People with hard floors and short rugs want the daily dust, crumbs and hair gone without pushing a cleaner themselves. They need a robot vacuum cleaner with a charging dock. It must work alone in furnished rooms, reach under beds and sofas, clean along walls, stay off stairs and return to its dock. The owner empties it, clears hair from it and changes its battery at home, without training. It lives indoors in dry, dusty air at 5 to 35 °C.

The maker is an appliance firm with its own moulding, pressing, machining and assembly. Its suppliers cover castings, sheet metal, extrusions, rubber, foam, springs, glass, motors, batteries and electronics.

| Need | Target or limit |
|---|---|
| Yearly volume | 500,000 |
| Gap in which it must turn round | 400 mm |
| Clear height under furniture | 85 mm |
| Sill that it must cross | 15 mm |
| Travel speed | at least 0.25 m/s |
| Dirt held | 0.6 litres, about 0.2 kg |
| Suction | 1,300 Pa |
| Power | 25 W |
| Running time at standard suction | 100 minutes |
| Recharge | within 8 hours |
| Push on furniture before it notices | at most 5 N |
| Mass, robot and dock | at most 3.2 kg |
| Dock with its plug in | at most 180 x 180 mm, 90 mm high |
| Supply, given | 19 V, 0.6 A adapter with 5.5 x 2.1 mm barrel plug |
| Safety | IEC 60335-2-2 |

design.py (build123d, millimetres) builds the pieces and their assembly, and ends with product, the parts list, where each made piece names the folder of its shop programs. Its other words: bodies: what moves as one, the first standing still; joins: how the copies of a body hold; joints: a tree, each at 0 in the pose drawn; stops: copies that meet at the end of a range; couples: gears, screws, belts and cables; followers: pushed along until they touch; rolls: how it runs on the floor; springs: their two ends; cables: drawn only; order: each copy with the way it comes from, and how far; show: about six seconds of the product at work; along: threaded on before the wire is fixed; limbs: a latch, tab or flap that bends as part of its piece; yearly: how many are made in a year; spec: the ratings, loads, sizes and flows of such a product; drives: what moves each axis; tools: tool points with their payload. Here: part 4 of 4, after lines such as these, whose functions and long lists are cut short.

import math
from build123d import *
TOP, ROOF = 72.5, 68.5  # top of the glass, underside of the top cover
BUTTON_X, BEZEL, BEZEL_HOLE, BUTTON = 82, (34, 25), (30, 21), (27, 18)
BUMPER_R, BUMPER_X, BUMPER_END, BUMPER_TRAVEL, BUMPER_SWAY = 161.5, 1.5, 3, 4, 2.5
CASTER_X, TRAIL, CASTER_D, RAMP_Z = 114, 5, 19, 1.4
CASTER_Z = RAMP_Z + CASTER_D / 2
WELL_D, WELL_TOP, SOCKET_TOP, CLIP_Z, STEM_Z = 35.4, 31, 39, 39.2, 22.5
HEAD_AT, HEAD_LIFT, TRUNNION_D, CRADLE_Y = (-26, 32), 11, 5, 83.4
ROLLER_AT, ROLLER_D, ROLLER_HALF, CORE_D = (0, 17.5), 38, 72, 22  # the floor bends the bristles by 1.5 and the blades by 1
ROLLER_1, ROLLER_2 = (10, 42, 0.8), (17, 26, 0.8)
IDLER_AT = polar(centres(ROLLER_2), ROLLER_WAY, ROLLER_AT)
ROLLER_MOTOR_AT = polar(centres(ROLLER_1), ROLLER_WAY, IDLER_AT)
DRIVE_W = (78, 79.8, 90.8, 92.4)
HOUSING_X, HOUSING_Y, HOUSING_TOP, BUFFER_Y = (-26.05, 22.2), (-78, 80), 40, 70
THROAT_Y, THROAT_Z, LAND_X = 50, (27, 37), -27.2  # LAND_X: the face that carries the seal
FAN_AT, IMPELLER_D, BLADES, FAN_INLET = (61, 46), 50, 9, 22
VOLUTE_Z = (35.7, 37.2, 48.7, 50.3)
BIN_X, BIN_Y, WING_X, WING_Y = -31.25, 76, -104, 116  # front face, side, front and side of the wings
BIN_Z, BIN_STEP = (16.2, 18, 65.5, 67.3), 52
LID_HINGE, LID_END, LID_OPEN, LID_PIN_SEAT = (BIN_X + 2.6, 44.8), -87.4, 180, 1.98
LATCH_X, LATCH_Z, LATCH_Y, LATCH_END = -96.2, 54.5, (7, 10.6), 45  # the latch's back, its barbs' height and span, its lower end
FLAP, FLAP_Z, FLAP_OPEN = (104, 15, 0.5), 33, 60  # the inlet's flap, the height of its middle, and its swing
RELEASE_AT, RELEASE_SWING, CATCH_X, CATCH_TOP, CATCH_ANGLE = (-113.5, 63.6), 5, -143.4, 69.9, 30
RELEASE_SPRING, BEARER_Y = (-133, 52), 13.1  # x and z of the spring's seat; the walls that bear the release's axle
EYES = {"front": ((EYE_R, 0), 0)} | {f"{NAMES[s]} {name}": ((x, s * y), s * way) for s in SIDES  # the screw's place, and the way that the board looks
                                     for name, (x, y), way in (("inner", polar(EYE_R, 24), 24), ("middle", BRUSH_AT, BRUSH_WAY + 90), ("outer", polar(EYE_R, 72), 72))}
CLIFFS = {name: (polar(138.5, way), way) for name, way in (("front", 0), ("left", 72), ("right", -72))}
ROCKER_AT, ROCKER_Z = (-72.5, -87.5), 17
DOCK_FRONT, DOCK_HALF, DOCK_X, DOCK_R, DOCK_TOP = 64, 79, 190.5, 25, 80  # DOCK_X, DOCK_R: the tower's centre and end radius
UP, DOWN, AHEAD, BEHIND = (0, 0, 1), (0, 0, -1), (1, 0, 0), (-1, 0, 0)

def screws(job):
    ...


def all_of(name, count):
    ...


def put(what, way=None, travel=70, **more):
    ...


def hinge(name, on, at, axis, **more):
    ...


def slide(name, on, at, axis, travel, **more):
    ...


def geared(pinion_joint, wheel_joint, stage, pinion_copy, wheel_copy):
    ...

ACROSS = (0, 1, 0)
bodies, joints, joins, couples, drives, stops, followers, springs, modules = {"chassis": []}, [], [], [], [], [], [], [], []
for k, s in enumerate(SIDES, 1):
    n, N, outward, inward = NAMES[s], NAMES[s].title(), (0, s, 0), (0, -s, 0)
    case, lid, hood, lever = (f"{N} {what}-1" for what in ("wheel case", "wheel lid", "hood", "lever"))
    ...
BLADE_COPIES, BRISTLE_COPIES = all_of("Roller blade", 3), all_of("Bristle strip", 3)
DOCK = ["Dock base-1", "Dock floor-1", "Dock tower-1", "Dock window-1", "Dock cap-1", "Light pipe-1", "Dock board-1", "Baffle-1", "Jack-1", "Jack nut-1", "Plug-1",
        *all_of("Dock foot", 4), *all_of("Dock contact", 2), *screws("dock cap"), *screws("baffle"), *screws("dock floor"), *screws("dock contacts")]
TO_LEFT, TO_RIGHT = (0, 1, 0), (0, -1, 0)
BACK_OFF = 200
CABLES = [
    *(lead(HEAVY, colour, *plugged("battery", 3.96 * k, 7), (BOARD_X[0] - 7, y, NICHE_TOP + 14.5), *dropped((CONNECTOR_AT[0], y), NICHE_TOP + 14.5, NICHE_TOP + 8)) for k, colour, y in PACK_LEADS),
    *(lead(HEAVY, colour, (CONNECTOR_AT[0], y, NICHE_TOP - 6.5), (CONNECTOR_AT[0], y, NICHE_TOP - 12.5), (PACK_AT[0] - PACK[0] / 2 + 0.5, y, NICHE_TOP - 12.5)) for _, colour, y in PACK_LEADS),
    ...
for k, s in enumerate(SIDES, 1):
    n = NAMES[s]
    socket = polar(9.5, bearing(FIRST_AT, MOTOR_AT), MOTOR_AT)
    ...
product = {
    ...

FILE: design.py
    "bodies": bodies | {
        "caster": ["Caster fork-1", "Caster stem-1", "E-clip-1", "Caster axle-1"], "caster roller": ["Caster roller-1"],
        "head": ["Roller housing-1", "Roller case-1", "Roller lid-1", "Roller motor-1", "Output bush-5", "Roller gear pin-1", "Bearing block-1", "Guard-1", "Floor lip-1", "Inlet seal-1",
                 *screws("roller case"), *screws("roller lid"), *screws("roller motor")],
        "roller": ["Roller output gear-1", "Roller core-1", "Drive cap-1", "Idle cap-1", "Roller end pin-1", *BLADE_COPIES, *BRISTLE_COPIES, *all_of("Felt washer", 2)],
        "roller gear": ["Roller first gear-1"], "roller rotor": ["Roller rotor-1", "Roller pinion-1"],
        "fan": ["Fan rotor-1", "Impeller-1", "Shroud-1"],
        "bumper": ["Bumper-1", "Bumper window-1", "Bumper strip-1", *screws("bumper")],
        "bin": ["Bin-1", "Bin top-1", "Release spring-1", "Lid gasket-1", "Inlet flap-1", *all_of("Lid pin", 2), *screws("bin top")], "release": ["Release-1"],
        "bin lid": ["Bin lid-1", "Filter frame-1", "Filter mesh-1", "Filter foam-1", "Pleated filter-1", "Filter seal-1"],
        "button": ["Button-1", "Start plunger-1"],  # the button only rests on the plunger
        "rocker": ["Main rocker-1"], "dock": DOCK},
    "joins": joins + [
        ["Glass-1", "Top cover-1", "glue"],  # by elastic tape, whose thickness isn't drawn
        ["Bezel-1", "Top cover-1", "glue"], ["Bumper window-1", "Bumper-1", "glue"],
        ["Caster stem-1", "Caster fork-1", "press"], ["Caster axle-1", "Caster fork-1", "press"], ["E-clip-1", "Caster stem-1", "snap"],
        ["Roller pinion-1", "Roller rotor-1", "press"], ["Output bush-5", "Roller case-1", "press"], ["Roller end pin-1", "Idle cap-1", "press"],
        ["Drive cap-1", "Roller core-1", "glue"], ["Idle cap-1", "Roller core-1", "glue"], ["Felt washer-1", "Idle cap-1", "glue"], ["Felt washer-2", "Drive cap-1", "glue"],
        ["Guard-1", "Roller housing-1", "snap"], ["Floor lip-1", "Guard-1", "glue"], *([window, "Chassis-1", "glue"] for window in all_of("Drop window", len(CLIFFS))),
        ["Inlet flap-1", "Bin-1", "glue"], ["Filter seal-1", "Pleated filter-1", "glue"],
        ["Impeller-1", "Fan rotor-1", "press"], ["Shroud-1", "Impeller-1", "weld"], ["Volute lid-1", "Volute-1", "weld"], ["Duct lid-1", "Duct-1", "weld"],
        ["Fan seal-1", "Volute lid-1", "glue"], ["Inlet seal-1", "Roller housing-1", "glue"], ["Outlet seal-1", "Duct-1", "glue"],
        ["Filter frame-1", "Bin lid-1", "snap"], ["Lid gasket-1", "Bin-1", "glue"], ["Battery pad-1", "Battery door-1", "glue"], ["Battery connector-1", "Chassis-1", "snap"],
        ["Main switch-1", "Chassis-1", "snap"], ["Start switch-1", "Main board-1", "solder"],
        ["Dock window-1", "Dock tower-1", "glue"], ["Light pipe-1", "Dock cap-1", "glue"],
        ["Plug-1", "Jack-1", "press"],  # the jack's contact spring holds it
        *([foot, "Dock floor-1", "glue"] for foot in all_of("Dock foot", 4))],
    "joints": joints + [
        hinge("caster", "chassis", (CASTER_X, 0, WELL_TOP), UP), hinge("caster roller", "caster", (CASTER_X - TRAIL, 0, CASTER_Z), ACROSS),
        hinge("head", "chassis", (HEAD_AT[0], 0, HEAD_AT[1]), TO_RIGHT, range=[0, HEAD_LIFT], holds_by="load"),  # carpets and sills lift it
        hinge("roller", "head", (ROLLER_AT[0], 0, ROLLER_AT[1]), ACROSS),
        *(hinge(name, "head", (at[0], -DRIVE_W[1] - 5, at[1]), ACROSS) for name, at in (("roller gear", IDLER_AT), ("roller rotor", ROLLER_MOTOR_AT))),
        hinge("fan", "chassis", (*FAN_AT, VOLUTE_Z[0]), DOWN),
        slide("dock", "chassis", (DOCK_X, 0, 0), AHEAD, BACK_OFF, loose=True),
        slide("bumper", "chassis", (BUMPER_R, 0, 45), BEHIND, BUMPER_TRAVEL),  # it also floats 2.4 to either side, which works that side's lever
        slide("bin", "chassis", (WING_X, 0, 40), BEHIND, 140, comes_out=True, after={"release": RELEASE_SWING}, holds_by=["Release-1", "Top cover-1"]),
        hinge("release", "bin", (RELEASE_AT[0], 0, RELEASE_AT[1]), TO_RIGHT, range=[0, RELEASE_SWING]),
        hinge("bin lid", "bin", (LID_HINGE[0], 0, LID_HINGE[1]), ACROSS, range=[0, LID_OPEN], after={"release": RELEASE_SWING, "bin": 200, "lid latch": 7}, holds_by="hand"),
        slide("button", "chassis", (BUTTON_X, 0, TOP), DOWN, 0.25, holds_by=["Start plunger-1", "Start switch-1"]),
        hinge("rocker", "chassis", (*ROCKER_AT, ROCKER_Z - 1), (0, -1, 0), range=[0, 22], holds_by=["Main rocker-1", "Main switch-1"])],
    "limbs": [{"name": "lid latch", "of": "Bin lid-1", "box": [[LATCH_X - 2.5, -11, LATCH_END - 1], [LATCH_X + 1.5, 11, BIN_Z[2] - 1.3]], "at": [LATCH_X + 0.6, 0, BIN_Z[2] - 1.1], "axis": TO_RIGHT, "range": [0, 7]},
              {"name": "inlet flap", "of": "Inlet flap-1", "box": [[BIN_X - 5, -FLAP[0], THROAT_Z[0] - 3], [BIN_X, FLAP[0], THROAT_Z[1]]], "at": [BIN_X - 2.35, 0, THROAT_Z[1]], "axis": TO_LEFT, "range": [0, FLAP_OPEN]}],
    "stops": stops + [{"joint": "bumper", "at": at, "between": ["Bumper strip-1", "Chassis-1"]} for at in (0, BUMPER_TRAVEL)] + [
        {"joint": "head", "at": 0, "between": ["Roller housing-1", "Chassis-1"]}, {"joint": "head", "at": HEAD_LIFT, "between": ["Roller housing-1", "Top cover-1"]},
        {"joint": "release", "at": 0, "between": ["Release-1", "Bin top-1"]}, {"joint": "release", "at": RELEASE_SWING, "between": ["Release-1", "Bin-1"]},
        {"joint": "bin", "at": 0, "between": ["Bin-1", "Chassis-1"]}, {"joint": "bin lid", "at": LID_OPEN, "between": ["Bin lid-1", "Bin-1"]}],
    "couples": couples + [geared("roller gear", "roller", ROLLER_2, "Roller first gear-1", "Roller output gear-1"), geared("roller rotor", "roller gear", ROLLER_1, "Roller pinion-1", "Roller first gear-1")],
    "followers": followers,
    "springs": springs + [{"copy": "Release spring-1", "from": ["bin", [RELEASE_SPRING[0], 0, RELEASE_SPRING[1]]], "to": ["release", [RELEASE_SPRING[0], 0, RELEASE_AT[1]]]}],
    "drives": drives + [{"joint": "roller", "by": ["Roller motor-1", "Roller rotor-1"], "rated": 0.045, "peak": 0.12, "speed": 7500},  # 8 mN m at 8,000 rpm, 22 at 2 A; 6.4:1
                        {"joint": "fan", "by": ["Fan motor-1", "Fan rotor-1"], "rated": 0.006, "peak": 0.015, "speed": 102000}],
    "tools": [{"on": "Bin-1", "at": [-90, 0, 35], "payload_kg": 0.2}],  # 0.6 litres of dirt; it draws the centre of mass back from 20 to 12 ahead of the axle
    "rolls": {"along": [1, 0, 0], "wheels": [["left wheel", "Tyre-1"], ["right wheel", "Tyre-2"]]},
    "cables": CABLES,
    "order": modules + [
        {"group": "caster", "steps": [put("Caster fork-1"), put("Caster stem-1", DOWN), put("Caster roller-1", DOWN), put("Caster axle-1", TO_LEFT)]},
        {"group": "brush head", "steps": [
            put("Roller case-1"), put("Output bush-5", TO_RIGHT), put("Roller gear pin-1", TO_RIGHT), put(["Roller motor-1", "Roller rotor-1"], TO_LEFT), put(screws("roller motor"), TO_RIGHT),
            put("Roller pinion-1", TO_RIGHT), put("Roller output gear-1", TO_RIGHT), put("Roller first gear-1", TO_RIGHT), put("Roller lid-1", TO_RIGHT), put(screws("roller lid"), TO_RIGHT),
            put("Roller housing-1", TO_LEFT), put(screws("roller case"), TO_RIGHT), put("Inlet seal-1", BEHIND)]},
        {"group": "wheel of the fan", "steps": [put("Impeller-1"), put("Shroud-1", UP)]},
        {"group": "blower", "steps": [put("Volute-1"), put(all_of("Fan mount", 3), UP), put(["Fan motor-1", "Fan rotor-1"], DOWN), put(screws("fan motor"), UP), put("@wheel of the fan", UP),
                                      put("Volute lid-1", UP), put("Fan seal-1", UP)]},
        {"group": "duct", "steps": [put("Duct-1"), put("Duct lid-1", UP), put("Outlet seal-1", BEHIND)]},
        {"group": "board", "steps": [put("Main board-1"), put(["Start switch-1", "Start plunger-1"], UP)]},
        {"group": "sealed filter", "steps": [put("Pleated filter-1"), put("Filter seal-1", UP)]},
        {"group": "filter lid", "steps": [put("Bin lid-1"), put("@sealed filter", DOWN), put("Filter foam-1", DOWN), put("Filter mesh-1", DOWN), put("Filter frame-1", DOWN)]},
        {"group": "dust bin", "steps": [put("Bin-1"), put("Inlet flap-1", path=[[-6, 0, 0], [0, 0, 60]]), put("Release spring-1", UP), put("Release-1", UP), put("Bin top-1", UP), put(screws("bin top"), UP), put("Lid gasket-1", UP),
                                        put("@filter lid", UP), put("Lid pin-1", TO_LEFT), put("Lid pin-2", TO_RIGHT)]},
        {"group": "door", "steps": [put("Battery door-1"), put("Battery pad-1", UP)]},
        {"group": "top", "steps": [put("Top cover-1"), put("Side window-1", path=[[0, -6, 0], [0, 0, -40]]), put("Side window-2", path=[[0, 6, 0], [0, 0, -40]]), put("Glass-1", UP), put("Bezel-1", UP),
                                   put("@duct", DOWN), put(screws("duct"), DOWN)]},
        {"group": "bumper shell", "steps": [put("Bumper-1"), put("Bumper window-1", AHEAD, 160)]},
        {"group": "brush roller", "steps": [put("Roller core-1"), put(BLADE_COPIES + BRISTLE_COPIES, TO_LEFT, 150), put("Drive cap-1", TO_RIGHT), put("Idle cap-1", TO_LEFT), put("Felt washer-1", TO_LEFT),
                                            put("Felt washer-2", TO_RIGHT), put("Roller end pin-1", TO_LEFT), put("Bearing block-1", TO_LEFT)]},
        {"group": "guard", "steps": [put("Guard-1"), put("Floor lip-1", BEHIND)]},
        {"group": "tower", "steps": [put("Dock tower-1"), put("Dock window-1", path=[[4, 0, 0], [0, 0, 60]]), put("Jack-1", AHEAD), put("Jack nut-1", BEHIND, 12)]},
        {"group": "beacon", "steps": [put("Dock board-1"), put("Baffle-1", UP), put(screws("baffle"), DOWN)]},
        {"group": "cap", "steps": [put("Dock cap-1"), put("Light pipe-1", DOWN)]},
        {"group": "dock", "steps": [put("Dock base-1"), put(all_of("Dock contact", 2), DOWN), put(screws("dock contacts"), DOWN), put("@tower", UP, 80), put("@beacon", UP), put("@cap", UP),
                                    put(screws("dock cap"), DOWN), put("Dock floor-1", DOWN), put(screws("dock floor"), DOWN), put(all_of("Dock foot", 4), DOWN), put("Plug-1", AHEAD)]},
        put("Chassis-1"), put("@caster", DOWN), put("E-clip-1", BEHIND, 12), put(["Main switch-1", "Main rocker-1"], DOWN), put("Battery connector-1", DOWN),
        put(all_of("Drop window", len(CLIFFS)), DOWN), put(all_of("Charging pad", 2), DOWN), put("Bottom cover-1", DOWN), put(screws("bottom cover"), DOWN),
        put(all_of("Drop board", len(CLIFFS)), UP), put(screws("drop boards"), UP),
        put(all_of("Light barrier", 2), UP), put(all_of("Lever spring", 2), UP), put(["Left lever-1", "Right lever-1"], UP), put(all_of("Washer", 2), UP), put(screws("levers"), UP),
        put("@left brush gearbox", UP), put("@right brush gearbox", UP), put(screws("brush cases"), UP),
        put("@brush head", UP), put(all_of("Pivot cap", 2), UP), put(screws("pivot caps"), UP),
        put("@left wheel module", UP, 80), put("@right wheel module", UP, 80), put(screws("hoods"), UP),
        put("@blower", UP), put(all_of("Washer", 5)[2:], UP), put(screws("fan"), UP),
        put(all_of("Obstacle board", len(EYES)), UP), put(screws("obstacle boards"), UP), put(all_of("Receiver board", 2), UP), put(screws("receiver boards"), UP),
        put("@board", UP), put(screws("main board"), UP), put("Button-1", UP), put("@dust bin", BEHIND, 150),
        put("@top", UP), put(screws("top cover"), DOWN),
        put("@bumper shell", AHEAD, 170), put("Bumper strip-1", DOWN), put(screws("bumper"), DOWN), put("Battery-1", DOWN), put("@door", DOWN), put(screws("door"), DOWN),
        put("@brush roller", path=[[0, 5, 0], [0, 0, -60]]), put("@guard", DOWN), put("@left side brush", DOWN), put("@right side brush", DOWN),
        put("@dock", AHEAD, 130)],
    "show": [{"move": {"button": 0.25}, "seconds": 0.2},
             {"move": {"button": 0, "roll": -BACK_OFF, "dock": BACK_OFF}, "seconds": 1.2},
             {"move": {"roll": -150, "dock": 150, "left brush": 720, "right brush": 720, "roller": 1800, "fan": 3600, "head": HEAD_LIFT}, "seconds": 1, "steady": True},
             {"move": {"roll": -100, "dock": 100, "left brush": 1440, "right brush": 1440, "roller": 3600, "fan": 7200, "head": 0}, "seconds": 1, "steady": True},
             {"move": {"roll": 0, "dock": 0}, "seconds": 0.8},
             {"move": {"bumper": BUMPER_TRAVEL}, "seconds": 0.2}, {"move": {"bumper": 0, "release": RELEASE_SWING}, "seconds": 0.2},
             {"move": {"bin": 140}, "seconds": 0.7}, {"move": {"bin": 0}, "seconds": 0.7}, {"move": {"release": 0}, "seconds": 0.2}],
    "spec": {"grams": 2790,
             "volts": 14.4, "watts": 25, "run_hours": 1.67,  # 100 minutes at standard suction, which takes 22 W
             "flows": [{"of": "air", "bar": 0.013, "in": [HOUSING_X[0] + 1, 0, sum(THROAT_Z) / 2], "out": [FAN_AT[0] - 32, FAN_AT[1] + 20, 43],
                        "open": {"inlet flap": FLAP_OPEN}, "bore": 6}]},  # the height of the impeller's channels
}
